Companies that build handling cells need a floor-standing six-axis industrial robot arm that they can fit with their own gripper. Its work is to lift crates, castings and car parts from low pallets and set them down at stations all round it, some above head height. It runs two or three shifts in dusty halls with occasional splashes.

The cell builder bolts the arm to a concrete floor and connects it to an existing 400 V control cabinet. If an arm is exchanged, its successor must stand in the same place, so that the taught positions need little correction. The arm must hold its load when power fails, and know its position when power returns. The gripper needs signals and compressed air brought as far as the elbow.

| Need | Target or limit |
|---|---|
| Yearly volume | 600 |
| Payload | 70 kg, 690 N downward at the tool face |
| Reach, first axis to wrist centre | 2,732 mm |
| Stations served round the first axis | full circle |
| Low pick, tool pointing down, 1.8 m out | tool face 200 mm above the floor |
| High set-down, tool level | at least 2.6 m above the floor |
| Speed, axes 1 / 2 / 3 | at least 160 / 110 / 140 °/s |
| Speed, axes 4 / 5 / 6 | at least 250 / 250 / 360 °/s |
| Repeatability | ±0.1 mm |
| Mass, with floor mounting | at most 920 kg |
| Floor mounting | within 1,400 x 800 mm |
| Tool face | ISO 9409-1-80-6-M8 |
| Protection | IP54 |
| Services at the elbow | at least 14 signal lines, 24 V and 1 A; two 6 mm air hoses |

The designer's answer:

**What 70 kg at full stretch asks**

1. **Size the drives for the arm held level.** With link lengths of 1,165 mm and √(235² + 1,225²) = 1,247 mm, and the shoulder 320 mm ahead of the first axis, the reach is 2,732 mm. The tool face lies 175 mm further out. Link masses are estimates until weighed: lower arm 152 kg, elbow 76, forearm 26, wrist 12.
   - J2: 690 × 2.59 + 9.81 × (152 × 0.55 + 76 × 1.3 + 26 × 2.0 + 12 × 2.4) ≈ 4,370 N m.
   - J3: 690 × 1.42 + 9.81 × (76 × 0.14 + 26 × 0.85 + 12 × 1.25) ≈ 1,450 N m.
   - J4 and J5: 690 × 0.175 ≈ 120 N m from the load.

| Axis | Static need, N m | Rated / peak, N m | Speed, °/s | Motor, rpm |
|---|---|---|---|---|
| J1 | 0 | 3,100 / 7,700 | 180 | 4,120 |
| J2 | 4,370 | 4,590 / 11,480 | 123 | 3,960 |
| J3 | 1,450 | 1,570 / 3,920 | 160 | 3,870 |
| J4 | 120 | 410 / 1,030 | 300 | 4,100 |
| J5 | 120 | 410 / 1,030 | 286 | 4,780 |
| J6 | 0 | 245 / 610 | 412 | 4,220 |

The three large motors may run at 4,500 rpm and the wrist motors at 5,000.

**An arm that folds and stretches**

2. **Put the J3 drive at the elbow.** A parallelogram linkage would keep its 44 kg of motor and reducer down at the shoulder and save 44 × 9.81 × 1.165 ≈ 500 N m at J2. But such a linkage flattens every 180°, and J3 is to travel 200°, from −80° to +120°, so that the arm can also fold up close to its base. J2 carries the extra load without a balancer.

3. **Support each main joint from one side.** The preloaded bearings inside the cycloidal reducers take the tilting load, so no second cheek is needed. The lower arm is a hollow ductile iron casting. Its 18 M16 screws on a 200 mm circle hold 18 × 100 kN × 0.15 × 0.1 m = 27,000 N m by friction, against the 11,480 N m peak.

4. **Keep the wrist motors at the elbow.** Two 6.5 kg motors at the wrist would add 13 × 9.81 × 1.25 ≈ 160 N m to J3, which has only 120 to spare. Instead, three nested shafts run through the barrel, and two of them on through the forearm. Bevels turn the J5 and J6 drives through 90°, and three spur gears in the wrist's cheek, with a second bevel pair, carry J6 on to its reducer.

5. **Steady the innermost shaft.** It is 14 mm thick and 1,118 mm long, and turns at about 2,815 rpm. Two oil-soaked bronze bushes divide it into shorter spans. Its lowest whirling speed is estimated at 9,000 rpm, or 4,800 if the bushes' O-rings prove soft; that is still to be tested.

6. **Use aluminium beyond J3.** Elbow housing, barrel, forearm and wrist body are A356, because their weight loads both J2 and J3. Base and turret are ductile iron, as their weight loads neither.

**A full circle with cables through it**

7. **Run the harness up the first axis.** J1 has a hollow reducer, with a gear around an 80 mm cable bore. The harness is clamped at points 543 mm apart, so half a turn twists it 180 / 0.543 ≈ 330° per metre. Fine single wires and thin cables suit that. A harness outside the turret would need a long loop that sweeps the floor space.

8. **Let the J1 stop swing.** A fixed peg and lug lose their own width from the circle. Here a turret lug throws a lever against one of two steel cups, at ±182°. A cup yields at 452 mm² × 235 MPa ≈ 106 kN and then folds.

9. **Put gear play ahead of the reducer.** The 0.24 mm of play at J1's gears, on a 106 mm radius and divided by 70, gives 0.09 mm at full reach.

10. **Locate the foot with pins.** A round and a diamond pin, 446 mm apart, place the base on its floor plate. Paired holes at each joint allow its zero to be found again. Motor brakes are to hold the arm, and a battery keeps the encoder count. J2's brake needs at least 4,370 / 193 ≈ 23 N m, which its order must still specify.

**Making 600 a year**

- **Large housings:** sand casting, which gives hollow sections from cores without metal moulds. Most walls have 1.2° draft, and most machined faces 3 mm of stock. Both joint faces of the lower arm are cut in one set-up, which keeps J2 and J3 parallel.
- **Gears:** 16MnCr5, turned, hobbed or milled, case-hardened, with ground seats. Teeth are straight and lapped in pairs, as our shop can't grind flanks.
- **Long shafts:** C45, splined, induction-hardened and ground. One end is pressed home; the other slides as the aluminium warms.
- **Brackets and clamps:** laser-cut sheet, bent where needed. Gaskets are die-cut.
- **Turned pieces:** cable tube, bearing cartridges, tool flange and crush cups.
- **Bought:** six servo motors with brakes, six reducers, bearings, seals, buffers, connectors and screws. J4's hollow input gear is a special order.

**Assembly and service**

1. Pin and bolt the base to its plate. Fit stop lever, cable tube, J1 reducer, centre gear and turret.
2. Fit the J2 reducer and the J1 and J2 motors, then the lower arm.
3. Build the elbow housing with its J3 reducer and motor, and screw it to the arm.
4. Press the nested gears onto the barrel's shaft, insert them with the barrel, and add the J4 reducer.
5. Build forearm and wrist on a bench, setting each bevel by its shim. Slide the forearm on while rocking the gears through the open motor holes.
6. Fit the wrist motors, then plugs, brackets and harness. Grease with the outlets open.

The connector plate draws out 250 mm on a loop of harness. The tool must come off to grease J6.

**Check against the brief**

| Target | Verdict |
|---|---|
| 600 a year | processes suit it; first castings to be tested |
| 70 kg, 690 N | missed in endurance, as the elbow's neck sees an estimated 53 MPa where 40 is allowed; static load at the tool face within the ratings on estimated masses, J2 4,370 of 4,590 N m, J3 1,450 of 1,570; to be confirmed by weighing the links once the elbow's neck is deepened, and endurance then to be tested |
| Reach | met, 2,732 mm |
| Full circle | met, ±180° |
| Low pick | met, at about J2 43°, J3 −24° |
| High set-down | met, 2,977 mm |
| Speeds, axes 1 to 3 | 180 / 123 / 160 °/s by the motors' speed limits; to be tested with 70 kg at full stretch, where lifting this fast takes 4,370 N m × 2.15 rad/s ≈ 9.4 kW, before gear losses, from J2's 4.4 kW motor, so only in short bursts; the motor's torque curve must first show the 4,370 / (193 × 0.85) ≈ 27 N m that this takes at 3,960 rpm, or J2 needs a stronger motor |
| Speeds, axes 4 to 6 | met, 300 / 286 / 412 °/s |
| Repeatability | to be tested |
| Mass | met, 650 + 171 = 821 kg |
| Floor mounting | met, 1,270 x 690 mm; the pull on its four anchors in the concrete has yet to be calculated |
| Tool face | met, six M8 on an 80 mm circle, 50 mm recess, 8 mm pin hole |
| IP54 | to be tested |
| Services | met, 16 lines for 24 V and 1 A each, and two 6 mm hoses |
| Exchange, power failure, existing cabinet, shift work | to be tested; shift work hangs on the elbow's neck, which misses its endurance limit until it is deepened |

**Trade-offs I accept, and three faults to mend before release**

The model still has all three faults: it lacks the stronger J1 stop, the full-speed stop for J3 and the deeper elbow neck.

- A load centred more than about 170 mm beyond the tool face exceeds J3's rated torque when held level.
- J4's main bearing limits regular duty to about twice gravity, less with a long tool.
- A full-speed J1 crash brings an estimated 5.6 kJ; a cup takes about 5. The stop must take the whole crash, with the motor still pushing, before the turret's lug can slip off the lever's end; a crash test is to prove it. A stronger cup also loads the turret's lug, the lever, its pivot pin and the cup's buttress harder, so all five have to be sized together.
- J3's upper buffer takes a slow overrun, not a full-speed crash. A stop sized for full speed must replace it, and halt the elbow before +127°, where the J6 motor would meet the lower arm; with only 7° past J3's range to do it in, this stop needs a crash test too. Its crash energy has to be worked out first, then a piece that takes it within that stroke, and whether the arm's lug and the aluminium housing bear the force. J3's lower buffer, 12 mm high against the upper one's 20, and J2's two aren't shown to stop a full-speed crash either: they need the same sums, and stronger stops where they fall short.
- The elbow housing's neck sees an estimated alternating stress of 53 MPa, against a fatigue limit near 60. It must be deepened until the stress is at most 60 / 1.5 = 40 MPa; each kilogram added there takes about 13 N m of the 220 that J2 has to spare. Where the stress peaks has to be worked out first, as that decides where the metal goes; toward the J3 motor, more than 4 mm would have to pass round the motor's flange.
- Straight teeth will be loud, most of all at J1, where they meet at 23 m/s.

design.py (build123d, millimetres) builds the pieces and their assembly, and ends with product, the parts list, where each made piece names the folder of its shop programs. Its other words: bodies: what moves as one, the first standing still; joins: how the copies of a body hold; joints: a tree, each at 0 in the pose drawn; stops: copies that meet at the end of a range; couples: gears, screws, belts and cables; followers: pushed along until they touch; order: each copy with the way it comes from, and how far; show: about six seconds of the product at work; stands: false if it is held, hung or bolted down; mounted: what a wall, door or bench holds; yearly: how many are made in a year; spec: the ratings, loads, sizes and flows of such a product; drives: what moves each axis; tools: tool points with their payload; harnesses: wires and cables with their ends, holds and runs, cut to length. Part 1 of 4:

FILE: design.py
"""Six-axis handling arm: 70 kg payload, 2,732 mm reach."""
import math
from collections import defaultdict, namedtuple
from functools import cache

from build123d import *


# ------------------------------------------------------------------ axes and pose
SHOULDER_X, SHOULDER_Z = 320, 540
ARM = 1165                  # J2 to J3
OFFSET = 235                # J3 to the forearm's axis
FOREARM = 1225              # J3 to the wrist centre
HAND = 175                  # wrist centre to the flange face
POSE = {"J1": -18.5, "J2": 21.6, "J3": -76.7, "J4": -19, "J5": 98, "J6": 0}
# Home: lower arm upright, forearm level. J3 counts from the lower arm, in whose plane the harness bracket and the J6 motor lie: they would meet it at +127.
# J1 has a swinging stop with crush cups, and J2 and J3 have buffers, each about 2 degrees beyond the range.
RANGES = {"J1": (-180, 180), "J2": (-90, 135), "J3": (-80, 120), "J4": (-360, 360), "J5": (-125, 125), "J6": (-360, 360)}

STOCK = 3                   # on the machined faces of castings
DRAFT = 1.2                 # degrees, on cast walls
LEAD = 0.5                  # lead-in chamfer
EDGE = 0.4                  # off the cut edges of plates that no tumbler takes
RAMP = 20                   # degrees, on the lead-ins of seals, and of bearings that go in blind
SHIM = 0.5                  # behind each bevel, chosen from 0.3 to 0.7 in steps of 0.05
FIT = 0.02                  # play of a spigot in its H7 seat
PRESS = 0.01                # interference of a bearing ring in its seat
WARM_PRESS = 0.025          # the same in aluminium, N7; a circlip, thrust ring or cover holds the ring when the case runs warm
DRIVE_FIT = 0.02            # interference of a shaft in the hub that it drives
GAP = 0.1                   # between the parts of a bought unit
PITCH = {3: 0.5, 4: 0.7, 5: 0.8, 6: 1, 8: 1.25, 10: 1.5, 12: 1.75, 14: 2, 16: 2, 20: 2.5}
CLEAR = {3: 3.4, 4: 4.5, 5: 5.5, 6: 6.6, 8: 9, 10: 11, 12: 13.5, 14: 15.5, 16: 17.5, 20: 22}
HEADS = {3: (5.5, 2.5), 4: (7, 3), 5: (8.5, 4), 6: (10, 5), 8: (13, 6), 10: (16, 8), 12: (18, 10), 14: (21, 12), 16: (24, 14), 20: (30, 17)}
CUT = Mode.SUBTRACT


# ------------------------------------------------------------------ sketches
def polar(radius, angle, at=(0, 0)):
    return (at[0] + radius * math.cos(math.radians(angle)), at[1] + radius * math.sin(math.radians(angle)))


def ring(circle, angles, at=(0, 0)):
    return [polar(circle / 2, a, at) for a in angles]


def plane(side, level, at=(0, 0)):
    """The face that looks toward side, at that coordinate. at: (y, z), (x, z) or (x, y)."""
    k = "XYZ".index(side[1])
    origin, normal = list(at), [0, 0, 0]
    origin.insert(k, level)
    normal[k] = int(side[0] + "1")
    return Plane(tuple(origin), x_dir=(0, 1, 0) if k == 0 else (1, 0, 0), z_dir=tuple(normal))


def outline(corners, on=Plane.XY):
    """A face through corners (u, v) or (u, v, radius)."""
    if sum(a[0] * b[1] - a[1] * b[0] for a, b in zip(corners, [*corners[1:], corners[0]])) < 0:
        corners = corners[::-1]
    face = Face(Wire.make_polygon([c[:2] for c in corners]))
    for u, v, radius in (c for c in corners if len(c) == 3 and c[2]):
        face = face.fillet_2d(radius, [face.vertices().sort_by_distance((u, v, 0))[0]])
    return on * face


def rect(u0, u1, v0, v1, radius=0):
    return [(u0, v0, radius), (u1, v0, radius), (u1, v1, radius), (u0, v1, radius)]


def octagon(flats, diagonal, radius=0, at=(0, 0)):
    a, b = flats / 2, diagonal / math.sqrt(2) - flats / 2
    return [(at[0] + u, at[1] + v, radius) for u, v in ((a, -b), (a, b), (b, a), (-b, a), (-a, b), (-a, -b), (-b, -a), (b, -a))]


def mirrored(corners):
    return corners + [(c[0], -c[1], *c[2:]) for c in corners[::-1]]


def section(axis, level, corners):
    return outline(corners, plane({"X": "+X", "Y": "-Y", "Z": "+Z"}[axis], level))


def prism(axis, start, end, corners):
    return Solid.extrude(section(axis, start, corners), plane("+" + axis, 0).z_dir * (end - start))


def drafted(corners, *reaches):
    """A cast block: its section on the parting y = 0, and how far it reaches to each side."""
    face = section("Y", 0, corners)
    return [Solid.extrude_taper(face if y < 0 else -face, (0, y, 0), DRAFT) for y in reaches]


def lozenge(axis, low, high, reach):
    """A cast wall that stands across the parting and grows thinner away from it."""
    less = reach * math.tan(math.radians(DRAFT))
    return prism(axis, -1500, 1500, [(low, 0), (low + less, reach), (high - less, reach), (high, 0), (high - less, -reach), (low + less, -reach)])


def rod(axis, start, end, d, at=(0, 0)):
    return Solid.make_cylinder(d / 2, abs(end - start), plane("+" + axis, min(start, end), at))


def spun(axis, corners, at=(0, 0)):
    """A body of revolution through corners (radius, level) or (radius, level, fillet)."""
    return plane("+" + axis, 0, at) * Solid.revolve(outline(corners, Plane.XZ), 360, Axis.Z)


def stepped(start, outside, inside=(), lead=LEAD):
    """The half section of a turned piece. Steps are (diameter, up to); every outside corner has a lead-in."""
    def side(steps):
        levels = [start, *(z for _, z in steps)]
        return [p for (d, z), z0 in zip(steps, levels) for p in ((d / 2, z0), (d / 2, z))]
    return broken(side(outside) + side(inside or [(0, outside[-1][1])])[::-1], lead)


def broken(corners, lead=LEAD):
    out = []
    for a, b, c in zip([corners[-1], *corners], corners, [*corners[1:], corners[0]]):
        p, q = Vector(b) - Vector(a), Vector(c) - Vector(b)
        size = min(lead, 0.4 * p.length, 0.4 * q.length)
        if lead and b[0] and min(p.length, q.length) > 1.3 and p.normalized().cross(q.normalized()).Z > 0.99:
            out += [tuple(Vector(b) - p.normalized() * size)[:2], tuple(Vector(b) + q.normalized() * size)[:2]]
        else:
            out.append(b)
    return out


def flare(length):
    return length * math.tan(math.radians(RAMP))


def ramped(profile, d, level, length):
    """The half section with a ramp for a seal's lip, in place of the edge break where the journal d ends at level. It runs toward +z, or back if length is negative."""
    first, last = (k for k, (r, z) in enumerate(profile) if math.hypot(r - d / 2, z - level) < 1.1)
    ramp = [(d / 2 - flare(abs(length)), level), (d / 2, level + length)]
    return [*profile[:first], *(ramp if length > 0 else ramp[::-1]), *profile[last + 1:]]


def half_section(corners):
    return outline(corners, Plane.XZ)


def two_flats(d, flats, start, end):
    """The hole for a shaft with two flats."""
    return rod("Z", start, end, d) & prism("Z", start, end, rect(-d, d, -flats / 2, flats / 2))


def flats_cut(d, flats, start, end):
    return [prism("Z", start, end, rect(-d, d, s * (flats + DRIVE_FIT) / 2, s * d)) for s in (1, -1)]


def groove(inner, outer, start, end):
    return spun("Z", rect(inner / 2, outer / 2, start, end))


# ------------------------------------------------------------------ machined features
Seat = namedtuple("Seat", "name side level d depth cored at fit over ramp", defaults=(0, 0, (0, 0), False, STOCK, 0))
Flat = namedtuple("Flat", "name side level u0 u1 v0 v1 over corner", defaults=(STOCK, 9))
Gland = namedtuple("Gland", "name side level d width depth at")
Holes = namedtuple("Holes", "name side level spots d depth thread pitch sunk ream over", defaults=(0, 0, None, False, 0))


def tapped(name, side, level, spots, size, thread, depth=None, pitch=None, sunk=None):
    pitch = pitch or PITCH[size]
    return Holes(name, side, level, spots, size, depth or thread + 2 * pitch, thread, pitch, sunk)


def drilled(name, side, level, spots, size, depth, sunk=None, over=0):
    """Clearance holes. sunk: a counterbore (diameter, depth)."""
    return Holes(name, side, level, spots, CLEAR[size], depth, sunk=sunk, over=over)


def grease_port(side, level, spots, depth, sunk=None):
    return tapped("grease port", side, level, spots, 10, 10 + (sunk[1] if sunk else 0), depth, 1, sunk)


def gauge_hole(side, level, at):
    """Each joint has a pair, side by side at home: a two-pin gauge finds the calibrated zero again"""
    return Holes("mastering hole", side, level, [at], 6, 9, ream=True, over=1)


def cutters(feature):
    """The room that a machined feature takes away."""
    f = feature
    if isinstance(f, Flat):
        return [prism(f.side[1], f.level, f.level + int(f.side[0] + "1") * (f.over + 1), rect(f.u0, f.u1, f.v0, f.v1, f.corner))]
    if isinstance(f, Gland):
        return [plane(f.side, f.level, f.at) * groove(f.d - f.width, f.d + f.width, -f.depth, 1)]
    if isinstance(f, Seat):
        r, top = f.d / 2, f.over + 1
        lead, rim = (f.ramp, r + flare(f.ramp)) if f.ramp else (LEAD, r + LEAD)
        mouth = [(r, -lead), (rim, 0), (rim, 0.2), (0, 0.2)] if f.fit else [(r, top), (0, top)]
        return [plane(f.side, f.level, f.at) * spun("Z", [(0, -f.depth), (r, -f.depth), *mouth])]
    r, top = (f.d - f.pitch) / 2, f.over + 0.5
    corners = [(0, -f.depth - 0.6 * r), (r, -f.depth)]
    if f.thread:
        corners += [(r, -f.thread), (f.d / 2, -f.thread)]
    if f.sunk:
        corners += [(f.d / 2, -f.sunk[1]), (f.sunk[0] / 2, -f.sunk[1])]
    hole = spun("Z", [*corners, (corners[-1][0], top), (0, top)])
    return [plane(f.side, f.level, at) * hole for at in f.spots]


def machined(blank, features, slanted=()):
    """slanted: pairs of a frame and the features that stand in it."""
    with BuildPart() as piece:
        add(blank)
        for feature in features:
            add(cutters(feature), mode=CUT)
        for frame, group in slanted:
            add([frame * room for feature in group for room in cutters(feature)], mode=CUT)
    return piece.part


def turned(corners, features=()):
    with BuildPart() as piece:
        revolve(half_section(corners), Axis.Z)
        for feature in features:
            add(cutters(feature), mode=CUT)
    return piece.part


# ------------------------------------------------------------------ bought units: sizes
# Cycloidal reducers, z = 0 at the case's seat. case: start and steps; carrier and sleeve: diameter, from, to
Reducer = namedtuple("Reducer", "bought ratio grams case carrier sleeve case_holes carrier_holes seals")
# An O-ring in its groove. way: 0 on a spigot of diameter d, 1 or -1 in a face that looks that way.
Seal = namedtuple("Seal", "part d level way cord")
STRETCHED = {320: 310, 284: 275, 234: 225, 136: 130, 90: 85, 43: 39}  # spigot, and the bore of its ring as sold: 2% of stretch keeps it in the groove

SWING_SPOTS = ring(256, [*range(44, 111, 11), *range(206, 317, 11)])
SHOULDER_SPOTS = ring(200, [g + a for g in (90, 210, 330) for a in (-40, -24, -8, 8, 24, 40)])
ELBOW_GROUPS = (30, 150, 270)
ELBOW_SMALL = [g + a for g in ELBOW_GROUPS for a in (-30, -20, 0, 20, 30)]
ELBOW_LARGE = [g + a for g in ELBOW_GROUPS for a in (-11, 11)]
ELBOW_CIRCLES = (178, 144)
ROLL_SPOTS = ring(148, [g + a for g in range(45, 360, 90) for a in (-16.5, -5.5, 5.5, 16.5)])
ROLL_CARRIER_SPOTS = ring(94, [g + a for g in (60, 180, 300) for a in (-25, 0, 25)])
BEND_SPOTS = ring(90, [s * a for s in (1, -1) for a in range(50, 131, 20)])
FLANGE_SPOTS = ring(72, range(150, 391, 60))
FLANGE_DOWELS = ring(60, (0, 180))
REDUCERS = {
    "J1": Reducer("hollow cycloidal reducer 380 with main bearings, 69:1, 3100 N m", 69, (24000, 36000, 8000), (-28, [(320 - FIT, 0), (380, 30), (320, 80)]), (280, -26, 90), (156, -18, 102),
                  drilled("case", "+Z", 30, ring(350, range(0, 360, 20)), 12, 30), [tapped("output", "+Z", 90, SWING_SPOTS, 12, 24)],
                  [Seal("case", 320, -10, 0, 3), Seal("carrier", 232, 90, 1, 3)]),
    "J2": Reducer("cycloidal reducer RV-500N with main bearings, 193:1, 4900 N m", 193, (19000, 37400, 600), (-40, [(284 - FIT, 0), (325, 28), (282, 85)]), (240, -38, 95), (46, -62, 40),
                  drilled("case", "+Z", 28, ring(304, range(0, 360, 15)), 12, 28), [tapped("output", "+Z", 95, SHOULDER_SPOTS, 16, 28)],
                  [Seal("case", 284, -10, 0, 3), Seal("carrier", 169, 95, 1, 3)]),
    "J3": Reducer("cycloidal reducer RV-160E with main bearings, 145:1, 1570 N m", 145, (8000, 17500, 500), (-34, [(234 - FIT, 0), (280, 16), (232, 58)]), (204, -30, 70), (46, -66, 30),
                  drilled("case", "+Z", 16, ring(258, range(0, 360, 30)), 12, 16),
                  [tapped("output", "+Z", 70, ring(ELBOW_CIRCLES[0], ELBOW_SMALL), 8, 16), tapped("output", "+Z", 70, ring(ELBOW_CIRCLES[1], ELBOW_LARGE), 14, 24)],
                  [Seal("case", 234, -10, 0, 3), Seal("carrier", 118, 70, 1, 3)]),
    "J4": Reducer("cycloidal reducer RV-42N with main bearings and hollow input gear, 41:1, 412 N m", 41, (2700, 3600, 250), (-21, [(159, 0), (136 - FIT, 27)]), (118, -32, 30.5), (46, -26, 26),
                  tapped("case", "+Z", 0, ROLL_SPOTS, 6, 16), [drilled("carrier", "+Z", 30.5, ROLL_CARRIER_SPOTS, 10, 62.5, (17.5, 12.5))],
                  [Seal("case", 136, 18, 0, 2), Seal("carrier", 111, -32, -1, 2)]),
    "J5": Reducer("cycloidal reducer 182 with main bearings, 59:1, 410 N m", 59, (2400, 3000, 200), (-15, [(136 - FIT, 0), (182, 10), (136 - FIT, 24), (120, 27)]), (110, -23, 24), (34, -22, 26),
                  drilled("case", "+Z", 10, ring(160, range(0, 360, 36)), 8, 10), [drilled("carrier", "+Z", 24, BEND_SPOTS, 8, 47, (14, 8))],
                  [Seal("case", 136, 16, 0, 2), Seal("carrier", 104, -23, -1, 2)]),
    "J6": Reducer("cycloidal reducer 144 with main bearing, 41:1, 245 N m", 41, (1300, 1800, 120), (-8, [(110 - FIT, 0), (144, 10), (116, 26)]), (94, -7, 31), (28, -17, 20),
                  drilled("case", "+Z", 10, ring(130, [22.5 * k for k in range(1, 16)]), 6, 10),
                  [tapped("output", "+Z", 31, FLANGE_SPOTS, 8, 14), Holes("dowels", "+Z", 31, FLANGE_DOWELS, 6, 10, ream=True)],
                  [Seal("case", 117, 0, -1, 2), Seal("carrier", 44, 31, 1, 2)]),
}

# AC servos, z = 0 at the flange face, sockets toward +x. shaft: diameter, shoulder, end; key: width, top.
Motor = namedtuple("Motor", "bought kg square corner flange pilot circle screw stator brake cap cap_d shaft key end_screw")
MAIN_MOTOR = Motor("AC servo motor 400 V 4.4 kW, 28 N m, 70 N m peak, 4500 rpm at most, with shaft seal, 24 V brake and absolute encoder", 24, 180, 174, 20, 114.3, 200, 12, 155, 45, 38, 104, (35, 8, 60), (10, 20.5), 8)
ELBOW_MOTOR = MAIN_MOTOR._replace(bought="AC servo motor 400 V 2.9 kW, 18.6 N m, 45 N m peak, 4500 rpm at most, with shaft seal, 24 V brake and absolute encoder", kg=18, stator=122)
WRIST_MOTOR = Motor("AC servo motor 400 V 1.3 kW, 6 N m, 15 N m peak, 5000 rpm at most, with shaft seal, 24 V brake and absolute encoder", 6.5, 110, 114, 12, 95, 130, 8, 100, 28, 43, 74, (19, 6, 34), (6, 12), 6)
DIAGONALS = (45, 135, 225, 315)

BEARINGS = {"6808": (40, 52, 7), "6805": (25, 37, 7), "6908": (40, 62, 12), "6804": (20, 32, 7), "6813": (65, 85, 10), "6002": (15, 32, 9), "6200": (10, 30, 9)}

# Gearing: modules and numbers of teeth
SWING_MODULE, SWING_PINION, CENTRE_GEAR = 2, 54, 106
WRIST_MODULE, WRIST_PINION = 1.5, 40
WRIST_GEARS = {"Roll": 80, "Bend": 68, "Twist": 60}
CHEEK_GEAR, IDLER_GEAR = 30, 38
BEVEL_MODULE, BEND_BEVEL, TWIST_BEVEL = 2.5, 24, 15
BEVEL_SLOT = 1.5  # the least width of a gap
# Backlash, off each tooth. The teeth are straight, and lapped in pairs after hardening, as no machine here grinds flanks
SWING_PLAY, WRIST_PLAY, CHEEK_PLAY, BEVEL_PLAY = 0.12, 0.08, 0.05, 0.07
SPLINE_MODULE, SPLINE_PLAY = 0.8, 0.02
SPLINES = {"Roll": 47, "Bend": 32, "Twist": 15}

SWING_MOTOR_AT = polar(SWING_MODULE * (SWING_PINION + CENTRE_GEAR) / 2, 157)
WRIST_MOTORS_AT = {name: polar(WRIST_MODULE * (WRIST_PINION + WRIST_GEARS[name]) / 2, angle, (0, OFFSET)) for name, angle in (("Roll", 65), ("Bend", -25), ("Twist", 175))}


def motor_holes(motor, side, level, at=(0, 0)):
    return tapped("motor screws", side, level, ring(motor.circle, DIAGONALS, at), motor.screw, motor.screw + 7)


def shifted(spots, at):
    return [(u + at[0], v + at[1]) for u, v in spots]


# Harness clamps: bore, and the screws' distance from its edge.
SLEEVE_D, CLAMP_EAR = 43, 16
SLEEVE_EARS = SLEEVE_D / 2 + CLAMP_EAR

# ------------------------------------------------------------------ floor plate and base
PLATE = 25
PLATE_OUTLINE = rect(-930, 340, -345, 345, 25)
FOOT, FOOT_ACROSS, FOOT_HIGH, BASE_TOP = 456, 584, 30, 200
FOOT_SPOTS = [(s * a, t * b) for a, b in ((195, 135), (135, 195)) for s in (1, -1) for t in (1, -1)]
FOOT_DOWELS = [(-75, 210), (75, -210)]  # a round pin places the foot, and a diamond pin clocks it
# A diamond pin's head bears on two narrow lands, and lets its hole lie off along x. Its shank is tight in any H7 hole, so that it cannot turn. shank and head: diameter and length.
DiamondPin = namedtuple("DiamondPin", "shank head land")
FOOT_PIN = DiamondPin((12.04, 20), (11.9, 25), 2.5)  # it takes up 0.24 each way
ANCHOR_D, ANCHOR_SPOTS = 28, [(x, y) for x in (105, -700) for y in (-280, 280)]
PLATE_CUTS = [tapped("foot bolts", "+Z", 0, FOOT_SPOTS, 20, PLATE + 5), Holes("dowels", "+Z", 0, FOOT_DOWELS, 12, PLATE + 3, ream=True)]
BOX_BACK, BASE_FLOOR, BASE_WEB = -380, 20, 166
PANEL_SPOTS = [(y, z) for y in (-116, 0, 116) for z in (18, 156)]
TUBE_SPOTS = ring(116, range(0, 360, 60))
FOOT_HOLES = drilled("foot bolts", "+Z", FOOT_HIGH, FOOT_SPOTS, 20, FOOT_HIGH + 1, (34, 2))
BASE_PORT = grease_port("+Y", 198, [(0, BASE_WEB + 4)], 44, (18, 4))
BASE_BOSSES, BASE_BRACKET_SPOTS = BASE_WEB - 28, [(80, -25), (80, 25)]
PANEL, PANEL_WINDOW = rect(-126, 126, 8, 166, 4), rect(-106, 106, 28, 146, 10)
FOOT_RIB = [(190, FOOT_HIGH - 5), (272, FOOT_HIGH - 5), (272, FOOT_HIGH + 8, 6), (190, 150)]
# The J1 stop: a lug on the turret throws a lever over against one of two steel cups, so that both ends of the range pass 180
# A cup bears the drive's peak of 35 kN and yields at 105. In a crash it folds at about 170 kN over 30 mm, takes 5 kJ, and is renewed.
LEVER_AT, LEVER_BAR, LEVER_TAIL, LEVER_LONG, LEVER_SWING = (-345, 0), 40, 24, 118, 30
PIVOT, PIVOT_PRESS, PIVOT_SUNK, PIVOT_LONG = 25, 0.04, 39.5, 80
LEVER_HOLE = Seat("pivot", "+Z", LEVER_BAR, PIVOT + 0.2, LEVER_BAR + 0.5, over=0)
LEVER_SLOPE = 40  # its nose is bevelled, and passes under the turret's neck
LEVER_NOSE, NOSE_CUT = Pos(90, 0, LEVER_BAR) * Rot(0, LEVER_SLOPE, 0), Flat("nose", "+Z", 0, -10, 48, -36, 36, 18)
CUP_D, CUP_WALL, CUP_FLOOR, CUP_LONG = 40, 4, 8, 56
CUP = stepped(0, [(CUP_D, CUP_LONG)], [(0, CUP_FLOOR), (CUP_D - 2 * CUP_WALL, CUP_LONG)])
CUP_TOUCH, CUP_LEAN = 68, 10  # the lever meets its rim so far from the pivot, and lies flat on it half way through the stroke
CUP_SEATS = [Pos(*LEVER_AT, BASE_TOP + LEVER_BAR / 2) * Rot(0, 0, s * LEVER_SWING) * Pos(CUP_TOUCH, s * LEVER_BAR / 2) * Rot(0, 0, s * CUP_LEAN)
             * Pos(CUP_D / 2 - LEAD, s * CUP_LONG) * Rot(0, 0, -s * 90) for s in (1, -1)]  # x along the cup
STOP_DECK, BUTTRESS_TOP = BASE_TOP - 12, BASE_TOP + LEVER_BAR + 2
STOP_PAD = mirrored([(-378, 132, 14), (-250, 132, 20)])
BUTTRESS = [(-377, 52, 3), (-283, 131, 3), (-377, 131, 13)]
CUP_CUTS = [Flat("cup seat", "+Z", -CUP_D / 2 - 1, 0, 12, -28, 28, CUP_D + 3, 5), tapped("cup screw", "+X", 0, [(0, 0)], 8, 15)]
BASE_CUTS = [
    Flat("foot", "-Z", 0, -400, 240, -240, 240),
    Flat("reference edge", "-Z", FOOT_HIGH + 1, FOOT / 2 - 2.5, FOOT / 2 + 9, -210, 210, FOOT_HIGH + 1, 5),
    Seat("reducer face", "+Z", BASE_TOP, 400, cored=310),
    Seat("reducer seat", "+Z", BASE_TOP, 320, 30, 310, fit=True, ramp=3),
    Seat("cable tube face", "+Z", BASE_WEB, 146, cored=84),
    Seat("cable tube seat", "+Z", BASE_WEB, 90, 18, 84, fit=True, ramp=2),
    Flat("connector face", "-X", BOX_BACK, -152, 152, -12, 190, 2 * STOCK),
    Seat("pivot boss", "+Z", BASE_TOP, 66, at=LEVER_AT),
    Holes("pivot pin", "+Z", BASE_TOP, [LEVER_AT], PIVOT, 51, ream=True),
    FOOT_HOLES,
    Holes("dowels", "+Z", FOOT_HIGH, FOOT_DOWELS, 12, FOOT_HIGH + 3, ream=True),
    tapped("reducer screws", "+Z", BASE_TOP, REDUCERS["J1"].case_holes.spots, 12, 23),
    tapped("cable tube screws", "+Z", BASE_WEB, TUBE_SPOTS, 6, 10),
    tapped("connector plate screws", "-X", BOX_BACK, PANEL_SPOTS, 6, 10),
    tapped("clamp bracket screws", "-Z", BASE_BOSSES, BASE_BRACKET_SPOTS, 8, 13),
    gauge_hole("+Y", 196.6, (0, 190)),
    BASE_PORT,
]


@cache
def make_floor_plate():
    with BuildPart() as plate:
        extrude(outline(PLATE_OUTLINE), -PLATE)
        with Locations(*ANCHOR_SPOTS):
            Hole(ANCHOR_D / 2)
        chamfer(plate.edges().group_by(Axis.Z)[-1], EDGE)
    return machined(plate.part, PLATE_CUTS)


@cache
def base_skin():
    with BuildPart() as skin:
        extrude(section("Z", -STOCK, mirrored([(BOX_BACK - 2 * STOCK, 140, 14), (-250, 140, 20), (-216, 104, 14), (-100, 104, 14)])), 181, taper=DRAFT)  # connector box
        fillet(skin.edges().group_by(Axis.Z)[-1], 8)
        add(spun("Z", [(0, -STOCK), (206, -STOCK), (196, BASE_TOP + STOCK), (0, BASE_TOP + STOCK)]))
        extrude(section("Z", -STOCK, octagon(FOOT, FOOT_ACROSS, 25)), FOOT_HIGH + STOCK, taper=2)
        fillet([e for e in skin.edges().filter_by_position(Axis.Z, FOOT_HIGH - 0.1, FOOT_HIGH + 0.1) if math.hypot((e @ 0.5).X, (e @ 0.5).Y) < 206], 8)
        add([Rot(0, 0, a) * (prism("Y", -10, 10, FOOT_RIB) & prism("X", 0, 300, [(-9, 0), (9, 0), (5, 160), (-5, 160)])) for a in DIAGONALS])
        extrude(section("Z", 170, STOP_PAD), STOP_DECK - 170, taper=DRAFT)
        add(spun("Z", [(0, 170), (31, 170), (30, BASE_TOP + STOCK), (0, BASE_TOP + STOCK)], LEVER_AT))
        for s in (1, -1):
            extrude(section("Z", STOP_DECK - 1, [(x, s * y, r) for x, y, r in BUTTRESS]), BUTTRESS_TOP - STOP_DECK + 1, taper=DRAFT)
    return skin.part


@cache
def base_rooms():
    """The cable room below the web and the reducer's room above it"""
    with BuildPart() as room:
        add(spun("Z", [(0, -STOCK), (190, -STOCK), (182, BASE_WEB - 16, 15), (42, BASE_WEB - 16), (42, BASE_WEB + STOCK), (68, BASE_WEB + STOCK), (74, BASE_WEB - 2),
                       (157, BASE_WEB - 2, 5), (157, BASE_TOP + STOCK), (0, BASE_TOP + STOCK)]))
        add(prism("Z", -10, BASE_FLOOR, rect(-250, -150, -150, 150)), mode=CUT)
        add(prism("X", BOX_BACK + 16, -120, rect(-92, 92, BASE_FLOOR, 148, 10)))
        add(prism("X", BOX_BACK + 16, -252, rect(-121, 121, BASE_FLOOR, 164, 10)))
        add([prism("Z", 152, 170, STOP_PAD), *[rod("Z", BASE_BOSSES, BASE_WEB - 14, 24, at) for at in BASE_BRACKET_SPOTS]], mode=CUT)
        add(prism("X", BOX_BACK - 10, BOX_BACK + 20, PANEL_WINDOW))
    return room.part


@cache
def make_base():
    return machined(base_skin() - base_rooms(), BASE_CUTS, [(seat, CUP_CUTS) for seat in CUP_SEATS])


@cache
def make_stop_lever():
    with BuildPart() as lever:
        extrude(outline(rect(-LEVER_TAIL, LEVER_LONG, -LEVER_BAR / 2, LEVER_BAR / 2)), LEVER_BAR)
    return machined(lever.part, [LEVER_HOLE], [(LEVER_NOSE, [NOSE_CUT])])


@cache
def make_crush_cup():
    return turned(CUP, [drilled("screw", "+Z", CUP_FLOOR, [(0, 0)], 8, CUP_FLOOR + 1)])


# ------------------------------------------------------------------ turret
SHOULDER = (SHOULDER_X, SHOULDER_Z)
TURRET_R, TURRET_SEAT, DECK, PEDESTAL = 215, BASE_TOP + 90, 352, 405
SHOULDER_R, SHOULDER_FACE, SHOULDER_SEAT, SHOULDER_MOTOR = 180, -50, -10, 60
STOP_FACE = 93  # from the arm's middle plane at the end of its range
NECK_GUSSET = [(160, SHOULDER_Z - STOP_FACE), (84, SHOULDER_Z - STOP_FACE, 3), (81, DECK + 2, 26), (52, DECK - 1), (52, DECK - 8), (160, DECK - 8)]  # its top is the rear stop of J2
SWING_LUG = mirrored([(195, 36), (272, 12, 15)])  # the J1 stop's lug from above
DECK_HOLES = drilled("reducer screws", "+Z", DECK, SWING_SPOTS, 12, DECK - TURRET_SEAT + 1, (20, 12.5))
BRACKET_ANGLES = (90, 215, 275)
BRACKET_R, BRACKET_PITCH = 150, 24
TURRET_PORTS = [grease_port("+Z", DECK, [polar(82, 300)], 30, (18, 1)), grease_port("+Y", 52, [polar(132, 67.5, SHOULDER)], 24, (18, 1))]
TURRET_PAD = Flat("top pad", "+Z", SHOULDER_Z + SHOULDER_R - 3, SHOULDER_X - 42, SHOULDER_X + 42, -60, 72)
LIFTING_SPOTS = ring(336, (63, 245))  # with the top pad, three places for M16 eyebolts
TURRET_CUTS = [
    Seat("J1 pilot face", "-Z", TURRET_SEAT - 6, 306, cored=272),
    Seat("J1 output seat", "-Z", TURRET_SEAT - 6, 280, 6, 218, fit=True),
    Seat("seal face", "-Z", DECK - 18, 130, cored=94),
    Seat("seal seat", "-Z", DECK - 18, 110, 12, 94, fit=True),
    Seat("J1 motor face", "+Z", PEDESTAL, 250, cored=106, at=SWING_MOTOR_AT),
    Seat("J1 motor pilot", "+Z", PEDESTAL, MAIN_MOTOR.pilot, 20, 106, SWING_MOTOR_AT, True),
    Seat("J2 reducer face", "-Y", SHOULDER_FACE, 330, SHOULDER_SEAT - SHOULDER_FACE, 276, SHOULDER, over=0),
    Seat("J2 reducer seat", "-Y", SHOULDER_SEAT, 284, 22, 276, SHOULDER, True, ramp=3),
    Seat("J2 motor face", "+Y", SHOULDER_MOTOR, 244, cored=106, at=SHOULDER),
    Seat("J2 motor pilot", "+Y", SHOULDER_MOTOR, MAIN_MOTOR.pilot, 29, 106, SHOULDER, True),
    Flat("gate pad", "+Y", -2, SHOULDER_X + SHOULDER_R - 1.5, SHOULDER_X + SHOULDER_R + 18, SHOULDER_Z - 36, SHOULDER_Z + 36, 46),
    DECK_HOLES,
    motor_holes(MAIN_MOTOR, "+Z", PEDESTAL, SWING_MOTOR_AT),
    motor_holes(MAIN_MOTOR, "+Y", SHOULDER_MOTOR, SHOULDER)._replace(thread=18, depth=21),
    tapped("J2 reducer screws", "-Y", SHOULDER_SEAT, shifted(REDUCERS["J2"].case_holes.spots, SHOULDER), 12, 20, 23),
    tapped("bracket screws", "+Z", DECK, [polar(s * BRACKET_PITCH / 2, a + 90, polar(BRACKET_R, a)) for a in BRACKET_ANGLES for s in (1, -1)], 8, 13),
    tapped("eyebolts", "+Z", DECK, LIFTING_SPOTS, 16, 38, 41),
    tapped("eyebolt", "+Z", TURRET_PAD.level, [(SHOULDER_X, 43)], 16, 30, 33),
    gauge_hole("+Y", TURRET_R + 1, (0, 224)),
    gauge_hole("+X", SHOULDER_X + SHOULDER_R - 1.5, (25, SHOULDER_Z)),
    *TURRET_PORTS,
]


@cache
def turret_skin():
    front_stop = [polar(across, -135, polar(along, -45, SHOULDER)) for along, across in ((150, STOP_FACE), (236, STOP_FACE), (236, STOP_FACE + 14), (158, STOP_FACE + 95))]
    with BuildPart() as skin:
        with BuildSketch(Plane.XZ):  # the shoulder and its neck
            with BuildLine():
                head = CenterArc(SHOULDER, SHOULDER_R, -50, 230)
                Polyline(head @ 1, (SHOULDER_X - SHOULDER_R, 225), (SHOULDER_X - SHOULDER_R + 65, 225), polar(275, 220, polar(SHOULDER_R, -50, SHOULDER)), head @ 0)
            make_face()
        extrude(amount=52, both=True, taper=DRAFT)
        split(bisect_by=plane("+Y", SHOULDER_FACE))
        fillet(skin.edges().group_by(Axis.Y)[-1], 14)
        fillet(skin.edges().group_by(Axis.Y)[0], 4)
        add(spun("Y", [(0, 40), (121, 40), (117, SHOULDER_MOTOR + STOCK), (0, SHOULDER_MOTOR + STOCK)], SHOULDER))
        loft([section("Y", 30, [(128, 240, 10), (215, 240, 30), (385, 385, 25), (330, 445, 25), (160, 445, 30), (128, 340, 30)]),
              section("Y", 150, [(90, 255, 5), (130, 255, 10), (146, 290, 10), (138, 312, 10), (110, 322, 10), (90, 310, 5)])])  # buttress
        add(spun("Z", [(0, BASE_TOP + 5), (TURRET_R, BASE_TOP + 5, 3), (TURRET_R, 312, 22), (168, 338, 6), (164, DECK, 3), (0, DECK)]))
        add(drafted(rect(-40, 40, 214, 290, 10), -TURRET_R - 1, TURRET_R + 1))  # pads for the name plate
        add(prism("Z", 280, PEDESTAL + STOCK, octagon(184, 236, 10, SWING_MOTOR_AT)))
        add(drafted(front_stop, -45, 4))
        add(drafted(NECK_GUSSET, -49, 49))
        add(prism("Z", BASE_TOP, 310, SWING_LUG) & prism("X", 0, 300, [(0, BASE_TOP + 5), (40, BASE_TOP + 6), (40, 300), (-40, 300), (-40, BASE_TOP + 6)]))
        add(drafted(rect(SHOULDER_X - 22, SHOULDER_X + 22, 670, TURRET_PAD.level + STOCK - 0.2, 3), SHOULDER_MOTOR + 1))  # boss for an eyebolt
        add([spun("Z", [(0, 320), (22, 320), (20, DECK), (0, DECK)], at) for at in LIFTING_SPOTS])
    return skin.part


@cache
def turret_rooms():
    """Skirt, gear room, pinion well and hollow neck; and the J2 reducer's room"""
    with BuildPart() as room:
        add(spun("Z", [(0, BASE_TOP), (201, BASE_TOP), (201, 302, 14), (168, 318, 8), (152, 318, 6), (150, TURRET_SEAT - 9), (137, TURRET_SEAT - 9), (137, TURRET_SEAT - STOCK),
                       (111, TURRET_SEAT - STOCK), (111, DECK - 27, 2), (68, DECK - 27), (66, DECK - 21), (48, DECK - 21), (48, DECK + 1), (0, DECK + 1)]))
        add(rod("Z", TURRET_SEAT - 4, DECK, 146, SWING_MOTOR_AT) - rod("Z", 0, DECK, 290), mode=CUT)
        add(prism("X", 110, TURRET_R, [(-125, 322), (-85, 298, 30), (85, 298, 30), (125, 322)]), mode=CUT)  # the deck is deepest under the neck
        add(spun("Z", [(0, 297), (60, 297, 3), (60, PEDESTAL - 22), (54, PEDESTAL - 16), (54, PEDESTAL + STOCK), (0, PEDESTAL + STOCK)], SWING_MOTOR_AT))
        add(prism("Y", -32, 34, [(175, 245), (218, 245, 10), (356, 362, 6), (262, 372, 40), (162, 446, 6), (162, 330), (175, 310)]))
        loft([section("Y", 30, [(178, 264, 6), (212, 264, 6), (322, 358, 6), (176, 400, 6)]), section("Y", 85, [(152, 280, 6), (176, 280, 6), (222, 322, 6), (152, 352, 6)])])
        add(spun("Y", [(0, SHOULDER_FACE), (162, SHOULDER_FACE), (162, SHOULDER_SEAT - STOCK), (139, SHOULDER_SEAT - STOCK), (139, 8), (144, 12), (144, 32, 3), (54, 32),
                       (54, SHOULDER_MOTOR + STOCK), (0, SHOULDER_MOTOR + STOCK)], SHOULDER))
    return room.part


@cache
def make_turret():
    return machined(turret_skin() - turret_rooms(), [TURRET_PAD, *TURRET_CUTS])


# ------------------------------------------------------------------ lower arm
ELBOW = (0, ARM)
HUB_R, HEAD_R = 175, 132
ARM_OUT, HUB_FACE, HEAD_FACE, ARM_PARTING = -158, -54, -80, -105
ARM_WAIST = [(227, 127), (380, 107), (530, 101), (700, 100), (860, 103), (1010, 114)]  # along, half width
ARM_FLANK = [(-125, 0.6, 0.6), (-133, 7, 2), (-141, 14.5, 5), (-149, 23, 10.5), (-155, 31, 18), (ARM_OUT, 39, 28)]  # y, set back at the ends, at the waist
ARM_ROOM = [(120, 130), (227, 113), (380, 96), (530, 90), (700, 89), (860, 92), (1060, 104)]
ARM_WINDOW, ARM_WINDOWS = [(0, -100), (37, -100), (34, -25), (0, -25)], (380, 600, 820)  # core holes in the inner face
ARM_WALL, ARM_CORNERS = 10, (22, 22, 12, 12)  # the core's corners follow those of the skin, so that the wall stays even
HUB_SEAT, HEAD_SEAT = SHOULDER_SEAT - 95, -112
GUARD_FACE = ARM_OUT - 8
UPPER_GUARD_AT, LOWER_GUARD_AT = 868, 135
UPPER_GUARD_SPOTS = [(x, UPPER_GUARD_AT + z) for x, z in ((-47, 17), (47, 17), (-12, 136))]
LOWER_GUARD_SPOTS = [(x, LOWER_GUARD_AT + z) for x, z in ((-30, 110), (48, 110))]
# Polyurethane buffers on the arm's two lugs. at: y and z; seats: x of the faces that they stand on
Buffer = namedtuple("Buffer", "d high at seats")
BUFFERS = {"Shoulder buffer": Buffer(50, 25, (-23, 211), (60, -60)), "Elbow buffer": Buffer(40, 12, (-20, ARM - 168), (17,))}
# The upper J3 buffer lands flat on the back of the elbow housing. Its sizes count in that housing's frame as it stands at the stop
ELBOW_R, ELBOW_STEP, STOP_ROOT = 143, 4, 144  # the housing's ring, the step on it, and the angle at which its back leaves the ring
AT_STOP = Pos(0, 0, ARM) * Rot(0, -RANGES["J3"][1] - 2, 0)
BACK_BUFFER = Buffer(40, 20, (-20, 116.5), (polar(ELBOW_R, STOP_ROOT)[0] - 20,))
BACK_SEAT, = BACK_BUFFER.seats
BACK_CUTS = [Flat("buffer face", "+Y", -41, BACK_SEAT, BACK_SEAT + 12, 58, 180, 41, 5), tapped("buffer", "+X", BACK_SEAT, [BACK_BUFFER.at], 8, 12)]
LUG_NEAR = ARM - ELBOW_R - ELBOW_STEP - 5  # the elbow's lug passes 5 over the step
# The lugs: their outline from the side, and how far they reach in x
LUGS = [([(-90, 184), (2, 186, 12), (2, 236, 12), (-90, 286)], -60, 60),
        ([(-90, LUG_NEAR + 1), (0, LUG_NEAR - 1, 8), (0, ARM - 192, 12), (-90, ARM - 242)], -49, 17)]
HUB_HOLES = drilled("J2 output screws", "-Y", ARM_OUT, SHOULDER_SPOTS, 16, 54, (26, 17))
HEAD_HOLES = [drilled("J3 output screws", "-Y", ARM_OUT, ring(ELBOW_CIRCLES[0], ELBOW_SMALL, ELBOW), 8, 47, (14, 9)),
              drilled("J3 output screws", "-Y", ARM_OUT, ring(ELBOW_CIRCLES[1], ELBOW_LARGE, ELBOW), 14, 47, (24, 15))]
ARM_PORTS = grease_port("-Y", ARM_OUT, [polar(72, 90, ELBOW), polar(60, 270)], 30, (26, 7))
BUFFER_HOLES = [tapped("buffer", "+X" if x > 0 else "-X", x, [b.at], 8, 12) for b in BUFFERS.values() for x in b.seats]
ARM_CUTS = [
    Seat("hub rim", "+Y", HUB_FACE, 346, cored=290, over=6),
    Seat("J2 pilot face", "+Y", HUB_SEAT + 6, 270, cored=232),
    Seat("J2 output seat", "+Y", HUB_SEAT + 6, 240, 6, 150, fit=True),
    Seat("head rim", "+Y", HEAD_FACE, 252, cored=236, at=ELBOW, over=6),
    Seat("J3 pilot face", "+Y", HEAD_SEAT + 6, 226, cored=196, at=ELBOW),
    Seat("J3 output seat", "+Y", HEAD_SEAT + 6, 204, 6, 94, ELBOW, True),
    *[Seat("lifting face", "-Y", -130, 54, at=polar(134, a, ELBOW), over=24) for a in (60, 120)],
    Flat("upper guard bosses", "-Y", GUARD_FACE, -65, 65, UPPER_GUARD_AT, UPPER_GUARD_AT + 158),
    Flat("lower guard bosses", "-Y", GUARD_FACE, -48, 66, LOWER_GUARD_AT + 92, LOWER_GUARD_AT + 128),
    *[Flat("buffer face", "+Y", b.at[0] - b.d / 2 - 1, *sorted((x, x + math.copysign(12, x))), b.at[1] - 65, b.at[1] + 65, b.d + 1, 5) for b in BUFFERS.values() for x in b.seats],
    Flat("gate pad", "-Y", ARM_PARTING + 2, -36, 36, -HUB_R - 18, 1.5 - HUB_R, 26),
    HUB_HOLES, *HEAD_HOLES, ARM_PORTS, *BUFFER_HOLES,
    gauge_hole("+X", HUB_R, (ARM_PARTING, 0)), gauge_hole("-X", -HEAD_R, (ARM_PARTING - 12, ARM)),
    tapped("lifting holes", "-Y", -130, ring(238, (60, 120), ELBOW), 6, 10),
    tapped("guard screws", "-Y", GUARD_FACE, UPPER_GUARD_SPOTS + LOWER_GUARD_SPOTS, 6, 11),
]


def arm_inner_face(z):
    return HUB_FACE - 4 + (HEAD_FACE - HUB_FACE + 2) * z / ARM


def arm_outline(on, ends, waist):
    """Hub, waist and head in one line, set back from the widest by ends and waist."""
    low, high = polar(HUB_R - ends, 14), polar(HEAD_R - ends, -8, ELBOW)
    middle = [(w - waist - (ends - waist) * 0.3 * (k in (0, len(ARM_WAIST) - 1)), z) for k, (z, w) in enumerate(ARM_WAIST)]
    with BuildSketch() as sketch:
        with BuildLine():
            side = Spline(low, *middle, high, tangents=(polar(1, 104), polar(1, 82)))
            mirror(side, Plane.YZ)
            ThreePointArc(high, (0, ARM + HEAD_R - ends), (-high[0], high[1]))
            ThreePointArc(low, (0, ends - HUB_R), (-low[0], low[1]))
        make_face()
    return on * sketch.face()


@cache
def arm_skin():
    inner = Plane((0, arm_inner_face(0), 0), x_dir=(1, 0, 0), z_dir=(0, -ARM, arm_inner_face(ARM) - arm_inner_face(0)))
    edge = [arm_outline(inner.offset(y), ends, waist) for y, ends, waist in ((0, 5, 14), (2, 3, 8), (7, 1.5, 3), (15, 0.8, 0.8))]
    flank = [arm_outline(plane("-Y", y), ends, waist) for y, ends, waist in ARM_FLANK]
    with BuildPart() as skin:
        loft(edge)
        loft([edge[-1], arm_outline(plane("-Y", ARM_PARTING), 0, 0), flank[0]], ruled=True)
        loft(flank)
        add(spun("Y", [(0, -70), (168, -70), (167, HUB_FACE + STOCK), (0, HUB_FACE + STOCK)]))
        add(spun("Y", [(0, -95), (126, -95), (125, HEAD_FACE + STOCK), (0, HEAD_FACE + STOCK)], ELBOW))
        add([spun("Y", [(0, ARM_OUT + 2), (13, ARM_OUT + 2), (10, GUARD_FACE - STOCK), (0, GUARD_FACE - STOCK)], at) for at in UPPER_GUARD_SPOTS + LOWER_GUARD_SPOTS])
        shoulder_lug, elbow_lug = (prism("X", -100, 100, side) & prism("Z", 0, ARM, [(x0 - 4, -90), (x1 + 4, -90), (x1 + 2, 5), (x0 - 2, 5)]) for side, x0, x1 in LUGS)
        add([shoulder_lug, elbow_lug - AT_STOP * prism("Z", 0, 250, [(BACK_SEAT + 4, -91), (0, -91), (0, 5), (BACK_SEAT + 2, 5)])])
        add(prism("Z", 180, 290, [(-34, HUB_FACE + 4, 14), (34, HUB_FACE + 4, 14), (38, 10), (-38, 10)]), mode=CUT)
    return skin.part


@cache
def arm_pockets():
    """The rooms of the two reducers"""
    hub = [(0, HUB_FACE + STOCK), (148, HUB_FACE + STOCK), (145, HUB_SEAT + 5, 3), (135, HUB_SEAT + 5), (131, HUB_SEAT + 9), (117.5, HUB_SEAT + 9), (117, HUB_SEAT + STOCK), (78, HUB_SEAT + STOCK), (74, -134, 10), (0, -134)]
    head = [(0, HEAD_FACE + STOCK), (120, HEAD_FACE + STOCK), (119, HEAD_SEAT + 5, 2), (113, HEAD_SEAT + 5), (110, HEAD_SEAT + 9), (99.5, HEAD_SEAT + 9), (99, HEAD_SEAT + STOCK), (50, HEAD_SEAT + STOCK), (48, -138, 10), (0, -138)]
    with BuildPart() as pockets:
        add([spun("Y", hub), spun("Y", head, ELBOW)])
        add(prism("Y", -136, HEAD_SEAT - 9, rect(-11, 11, ARM + 30, ARM + 84, 9)))  # grease way, under the O-ring's face
    return pockets.part


@cache
def arm_room():
    with BuildPart() as room:
        loft([section("Z", z, [(x, y, r) for (x, y, _), r in zip(rect(-w, w, ARM_OUT + ARM_WALL, arm_inner_face(z) - ARM_WALL), ARM_CORNERS)]) for z, w in ARM_ROOM])
        add([rod("Y", ARM_OUT, 0, 2 * HUB_R - 30), rod("Y", ARM_OUT, 0, 2 * HEAD_R, ELBOW)], mode=CUT)
        add([prism("X", -HUB_R, HUB_R, rect(-112, 0, b.at[1] - 7, b.at[1] + 7, 5)) for b in BUFFERS.values()], mode=CUT)  # cross ribs behind the stop lugs
        add([spun("Y", ARM_WINDOW, (0, z)) for z in ARM_WINDOWS])
    return room.part


@cache
def make_lower_arm():
    return machined(arm_skin() - arm_pockets() - arm_room(), ARM_CUTS, [(AT_STOP, BACK_CUTS)])


# ------------------------------------------------------------------ elbow housing
LINE = (0, OFFSET)  # the forearm's axis
ELBOW_SEAT, ELBOW_BACK, ELBOW_MOTOR_FACE = HEAD_SEAT + 70, 4, 32

MOTOR_FACE, GEAR_WALL, BARREL_FACE, GEAR_CASE_R = 80, 100, 228, 121
SIDE_PAD, TOP_PAD = -124, 374
MOTOR_PLATE = [(-132, 184, 14), (-132, 299, 14), (-70, 330, 30), (-20, TOP_PAD + 4, 10), (0, TOP_PAD + 5), (96, TOP_PAD + STOCK, 14), (131, 262, 30), (131, 145, 14), (0, 142), (-36, 143, 10), (-62, 172, 20)]
CASE_BACK = MOTOR_FACE - 2.5  # the gear case's back is a cone that runs into the motor plate
GEAR_CASE = [(0, CASE_BACK), (100, CASE_BACK, 15), (GEAR_CASE_R, 96, 20), (GEAR_CASE_R, 208, 20), (102, BARREL_FACE + STOCK), (60, BARREL_FACE + 2 * STOCK), (0, BARREL_FACE + 2 * STOCK)]
# The ring's neck carries the whole forearm: it blends into the gear case at front and rear and along both sides, and is deeper on the motor's side
NECK_BLEND, NECK_SIDE = 25, 28
SIDE_BLEND, BLEND_SUNK, BLEND_REACH = 12, 0.5, 70  # the blends run out under the case's skin
ELBOW_NECK = [(100, -20), (179, 40, NECK_BLEND), (183.5, 101, NECK_BLEND), (214, 120, NECK_BLEND), (222, 150, 6), (80, 160, 6), (76, 114, NECK_BLEND), (0, 114)]
NECK_HEEL = [(0, 154), (73, 160, NECK_BLEND), (79, 200), (120, 120), (0, 120)]
LEG_SPOTS = [(x, OFFSET + z) for x in (148, 180) for z in (-52, 52)]
USER_SPOTS = [(172, 45), (172, 80)]
LEAD_BRACKET_AT = (150, 50)
LEAD_SPOTS = [(u, v) for u in (10, 38) for v in (-14, 14)]  # from there, toward the motors
BARREL_SPOTS = ring(182, range(15, 360, 30))
BARREL_SEAL = Seal("housing", 157, BARREL_FACE, 1, 3)
WAVE_ROOM, WAVE_STRIP = 1.5, 0.4  # of the wave washer behind the gear stack's floating bearing
ELBOW_PORTS = [grease_port("-Y", SIDE_PAD, [(150, 315)], 80, (15, 4)), grease_port("+Z", TOP_PAD, [(125, 15)], 40), grease_port("+Y", ELBOW_MOTOR_FACE, [polar(104, 270)], 41)]
ELBOW_CUTS = [
    Seat("J3 reducer face", "-Y", ELBOW_SEAT, 290, cored=226),
    Seat("J3 reducer seat", "-Y", ELBOW_SEAT, 234, 35, 222, fit=True, ramp=3),
    Flat("bracket pads", "-Y", SIDE_PAD, 118, 204, 160, 340),
    Seat("J3 motor face", "+Y", ELBOW_MOTOR_FACE, 246, cored=106),
    Seat("J3 motor pilot", "+Y", ELBOW_MOTOR_FACE, MAIN_MOTOR.pilot, 38, 106, fit=True),
    Seat("barrel face", "+X", BARREL_FACE, 216, cored=132, at=LINE, over=2 * STOCK),
    Seat("barrel seat", "+X", BARREL_FACE, 140, 28, 132, LINE, True),
    Gland("O-ring groove", "+X", BARREL_FACE, BARREL_SEAL.d, 4, 0.8 * BARREL_SEAL.cord, LINE),
    Seat("bearing boss", "+X", GEAR_WALL, 54, at=LINE),
    Seat("bearing seat", "+X", GEAR_WALL, 37 + PRESS, 7 + WAVE_ROOM, 0, LINE, True),
    Seat("bearing relief", "+X", GEAR_WALL - 7 - WAVE_ROOM, 28, 1.5, at=LINE, over=0),
    *[Flat("wrist motor face", "-X", MOTOR_FACE, y - 58, y + 58, z - 58, z + 58, 2 * STOCK, 5) for y, z in WRIST_MOTORS_AT.values()],
    *[Seat("wrist motor pilot", "-X", MOTOR_FACE, WRIST_MOTOR.pilot, 8, 92, at, True) for at in WRIST_MOTORS_AT.values()],
    Flat("top pads", "+Z", TOP_PAD, 66, 220, -75, 110, 2 * STOCK),
    Flat("gap between the lugs", "+Z", TOP_PAD - 16, 186, 222, -20, 20, 16),
    tapped("J3 reducer screws", "-Y", ELBOW_SEAT, REDUCERS["J3"].case_holes.spots, 12, 27),
    tapped("bracket screws", "-Y", SIDE_PAD, LEG_SPOTS + [(132, 315), (174, 311)], 6, 20),
    motor_holes(ELBOW_MOTOR, "+Y", ELBOW_MOTOR_FACE)._replace(thread=28, depth=31),
    tapped("barrel screws", "+X", BARREL_FACE, shifted(BARREL_SPOTS, LINE), 10, 23),
    *[motor_holes(WRIST_MOTOR, "-X", MOTOR_FACE, at)._replace(depth=17) for at in WRIST_MOTORS_AT.values()],
    tapped("socket bracket screws", "+Z", TOP_PAD, USER_SPOTS, 6, 13),
    tapped("lead bracket screws", "+Z", TOP_PAD, shifted([(-u, v) for u, v in LEAD_SPOTS], LEAD_BRACKET_AT), 6, 11),
    tapped("equipment holes", "+Z", TOP_PAD, [(199, -42), (199, 42)], 8, 14),
    gauge_hole("-X", 0.1 - ELBOW_R, (-8, 0)),
    *ELBOW_PORTS,
]


def gear_case():
    return spun("X", GEAR_CASE, LINE).rotate(Axis((0, 0, OFFSET), (1, 0, 0)), -90)


def elbow_neck():
    with BuildPart() as neck:
        add(prism("Y", ELBOW_SEAT + 2, NECK_SIDE, rect(-10, 300, -30, OFFSET)))
        add(gear_case().offset_3d([], -BLEND_SUNK))
        fillet([e for e in neck.edges(Select.NEW) if (e @ 0.5).Z < OFFSET - 1], SIDE_BLEND)
        add(Part() + [*drafted(ELBOW_NECK, -BLEND_REACH, BLEND_REACH), *drafted(NECK_HEEL, -BLEND_REACH, ELBOW_BACK)], mode=Mode.INTERSECT)
    return neck.part


@cache
def elbow_skin():
    with BuildPart() as skin:
        with BuildSketch(Plane.XZ):  # the J3 ring with its two stop faces
            with BuildLine():
                rim = CenterArc((0, 0), ELBOW_R, STOP_ROOT, 219)
                FilletPolyline(rim @ 1, (182, (rim @ 1).Y), (182, 158), (-70, 158), ((rim @ 0).X, 134), rim @ 0, radius=6)
            make_face()
        extrude(amount=-ELBOW_SEAT - 2, both=True, taper=DRAFT)
        split(bisect_by=plane("-Y", ELBOW_BACK))
        fillet(skin.edges().group_by(Axis.Y)[0] + skin.edges().group_by(Axis.Y)[-1], 2)
        add(spun("Y", [(0, ELBOW_SEAT - STOCK), (140, ELBOW_SEAT - STOCK), (140.5, -20), (124, -10), (118, ELBOW_MOTOR_FACE + STOCK), (0, ELBOW_MOTOR_FACE + STOCK)]))
        add(gear_case())
        add(prism("X", 60, 120, MOTOR_PLATE) & lozenge("Z", MOTOR_FACE - 5, 108, 140))
        add(drafted(rect(100, 192, 290, TOP_PAD + 4, 3), -8, 92))
        add(drafted(rect(189, 209, 320, TOP_PAD + 3.5, 3), -60, 60))
        add(drafted([polar(r, a) for r, a in ((135, 143), (ELBOW_R + ELBOW_STEP, 143), (ELBOW_R + ELBOW_STEP, 150), (135, 156))], ELBOW_SEAT + 4, ELBOW_BACK - 2))  # step beside the stop face
        for x0, z0, z1 in ((133, 166, 200), (119, 270, 331)):
            add(drafted(rect(x0, 195, z0, z1, 9), SIDE_PAD - STOCK))
        add(elbow_neck())
    return skin.part


@cache
def elbow_rooms():
    """The gear room and the J3 reducer's room"""
    with BuildPart() as room:
        add(spun("X", [(0, GEAR_WALL + STOCK), (23, GEAR_WALL + STOCK), (25, GEAR_WALL + 2), (104, GEAR_WALL + 2, 14), (104, 188, 14), (67, 203), (67, BARREL_FACE + 2 * STOCK), (0, BARREL_FACE + 2 * STOCK)], LINE))
        add([spun("X", [(0, MOTOR_FACE - 2 * STOCK), (46, MOTOR_FACE - 2 * STOCK), (46, 90), (37, 100), (36, 164, 10), (0, 164)], at) for at in WRIST_MOTORS_AT.values()])
        add(spun("Y", [(0, ELBOW_SEAT - STOCK), (114, ELBOW_SEAT - STOCK), (114, -5, 2), (54, -5), (54, ELBOW_MOTOR_FACE + STOCK), (0, ELBOW_MOTOR_FACE + STOCK)]))
    return room.part


@cache
def make_elbow_housing():
    return machined(elbow_skin() - elbow_rooms(), ELBOW_CUTS)


# ------------------------------------------------------------------ barrel and forearm
BARREL_NOSE, BARREL_FLANGE, BARREL_END = 194, BARREL_FACE + 15, 486
ROLL_BEARING, ROLL_FACE = BARREL_NOSE + 13, BARREL_END - 8
ROLL_SEAL, ROLL_SEAT = ROLL_FACE - 22, ROLL_FACE - REDUCERS["J4"].carrier[1]
BARREL_HOLES = drilled("flange screws", "-X", BARREL_FACE, BARREL_SPOTS, 10, 16)
BARREL_PORT = grease_port("+Y", 73, [(ROLL_FACE - 8, 0)], 48, (16, 4))  # inlet of the J4 reducer
BARREL_CUTS = [BARREL_HOLES, BARREL_PORT, tapped("J4 reducer screws", "+X", ROLL_FACE, ROLL_CARRIER_SPOTS, 10, 23), gauge_hole("+Z", 72.7, (ROLL_FACE - 8, 0))]
BARREL_CAST = (BARREL_NOSE - 5, BARREL_END + 2 * STOCK)
BARREL_RIM = 102
BARREL_SKIN = [(0, BARREL_CAST[0]), (52, BARREL_CAST[0]), (53, 209, 3), (72.5, 217), (72.5, 233), (81, 233), (78.5, 290), (72, BARREL_CAST[1]), (0, BARREL_CAST[1])]
BARREL_ROOM = [(0, BARREL_CAST[0]), (28, BARREL_CAST[0]), (28, 225), (44, 233, 10), (68, 242, 10), (63, ROLL_FACE - 33, 10), (24.5, ROLL_FACE - 33), (24.5, ROLL_FACE + STOCK),
               (56, ROLL_FACE + STOCK), (56, BARREL_CAST[1]), (0, BARREL_CAST[1])]
# What the lathe takes off: lines from the free end toward the chuck.
BARREL_SPIGOT = [(50 - LEAD, BARREL_NOSE), (50, BARREL_NOSE + LEAD), (50, BARREL_FACE - 9), (69.5 - FIT / 2, BARREL_FACE - 9), (70 - FIT / 2, BARREL_FACE - 8.5), (70 - FIT / 2, BARREL_FACE),
                 (BARREL_RIM - LEAD, BARREL_FACE), (104, BARREL_FACE + 104 - BARREL_RIM + LEAD)]
BARREL_BEARING = [(36.5, BARREL_NOSE), (36, BARREL_NOSE + LEAD), (36, BARREL_NOSE + 8), (31.5, BARREL_NOSE + 8), ((62 - WARM_PRESS) / 2, BARREL_NOSE + 8 + LEAD),
                  ((62 - WARM_PRESS) / 2, ROLL_BEARING + 12), (27, ROLL_BEARING + 12)]
BARREL_GROOVE = (30.9, 32.5, ROLL_BEARING - 2.15, ROLL_BEARING)  # for a circlip to DIN 472
BARREL_PILOT = [(59.5, BARREL_END), (59, BARREL_END - LEAD), (59, ROLL_FACE), (29, ROLL_FACE), (29, ROLL_SEAL + 9.5), (27.5, ROLL_SEAL + 8), (27.5, ROLL_SEAL), (23.5, ROLL_SEAL)]
BARREL_HEADS = [(82, BARREL_FLANGE + 5), (82, BARREL_FLANGE), (BARREL_RIM - LEAD, BARREL_FLANGE), (104, BARREL_FLANGE - 104 + BARREL_RIM - LEAD)]
BARREL_LIP = [(71.6, BARREL_END), (73.6, BARREL_END - 2)]  # breaks the edge of the cast cone


@cache
def barrel_skin():
    with BuildPart() as skin:
        add(spun("X", BARREL_SKIN) & lozenge("Y", *BARREL_CAST, 110))
        add(rod("X", *BARREL_CAST, 2 * BARREL_RIM) & lozenge("Y", BARREL_FACE - 4.5, BARREL_FLANGE + 4.5, 110))
        extrude(outline([(418, -68), (418, -76, 1), (457, -74.8, 1), (457, -68)]), 13, both=True, taper=DRAFT)  # pad for the foundry's marks
    return skin.part


@cache
def make_barrel():
    with BuildPart() as barrel:
        add(barrel_skin())
        add(spun("X", BARREL_ROOM), mode=CUT)
        add(spun("X", [(0, 180), (0, BARREL_NOSE), *BARREL_SPIGOT, (104, 180)]), mode=CUT)
        add(spun("X", [(0, BARREL_NOSE), *BARREL_BEARING, (0, ROLL_BEARING + 12)]), mode=CUT)
        add(spun("X", rect(*BARREL_GROOVE)), mode=CUT)
        add(spun("X", [(0, 520), (80, 520), *BARREL_LIP[::-1], *BARREL_PILOT, (0, ROLL_SEAL)]), mode=CUT)
        add(spun("X", [*BARREL_HEADS, (104, BARREL_FLANGE + 5)]), mode=CUT)
    return machined(barrel.part, BARREL_CUTS)


ROOT_R, NECK_R, NOSE_R, NOSE = 81, 50, 43, FOREARM + 41
WRIST = (FOREARM, 0)
SCALLOP_SEAT, SCALLOP_WALL, SCALLOP_R = ROLL_SEAT + 51, 27, 29
BEND_SEAT, TRUNNION_SEAT = -40, 44
ROOT_FLOOR, NOSE_SEAL, BEVEL_SHOULDER, BEVEL_ROOM = ROLL_SEAT + 38, FOREARM - 77, FOREARM - 64 - SHIM, FOREARM - 38
TRUNNION_SPOTS = ring(53, DIAGONALS)
FOREARM_HOLES = drilled("J4 case screws", "-X", ROLL_SEAT, ROLL_SPOTS, 6, SCALLOP_SEAT - ROLL_SEAT + 1)
FOREARM_PORTS = [grease_port("-Z", -50, [(1090, 0)], 22),  # drain of the dry room
                 grease_port("-Z", -NOSE_R, [(FOREARM - 10, 0)], 16, (16, 2)),  # inlet of the bevels and the J5 reducer
                 grease_port("+Y", ROOT_R - 2, [(ROOT_FLOOR - 5.5, 0)], 15)]  # outlet of the J4 reducer
WEDGE_AT = FOREARM - 34.5  # two cone-point screws wedge a ring against the bevels' bearings
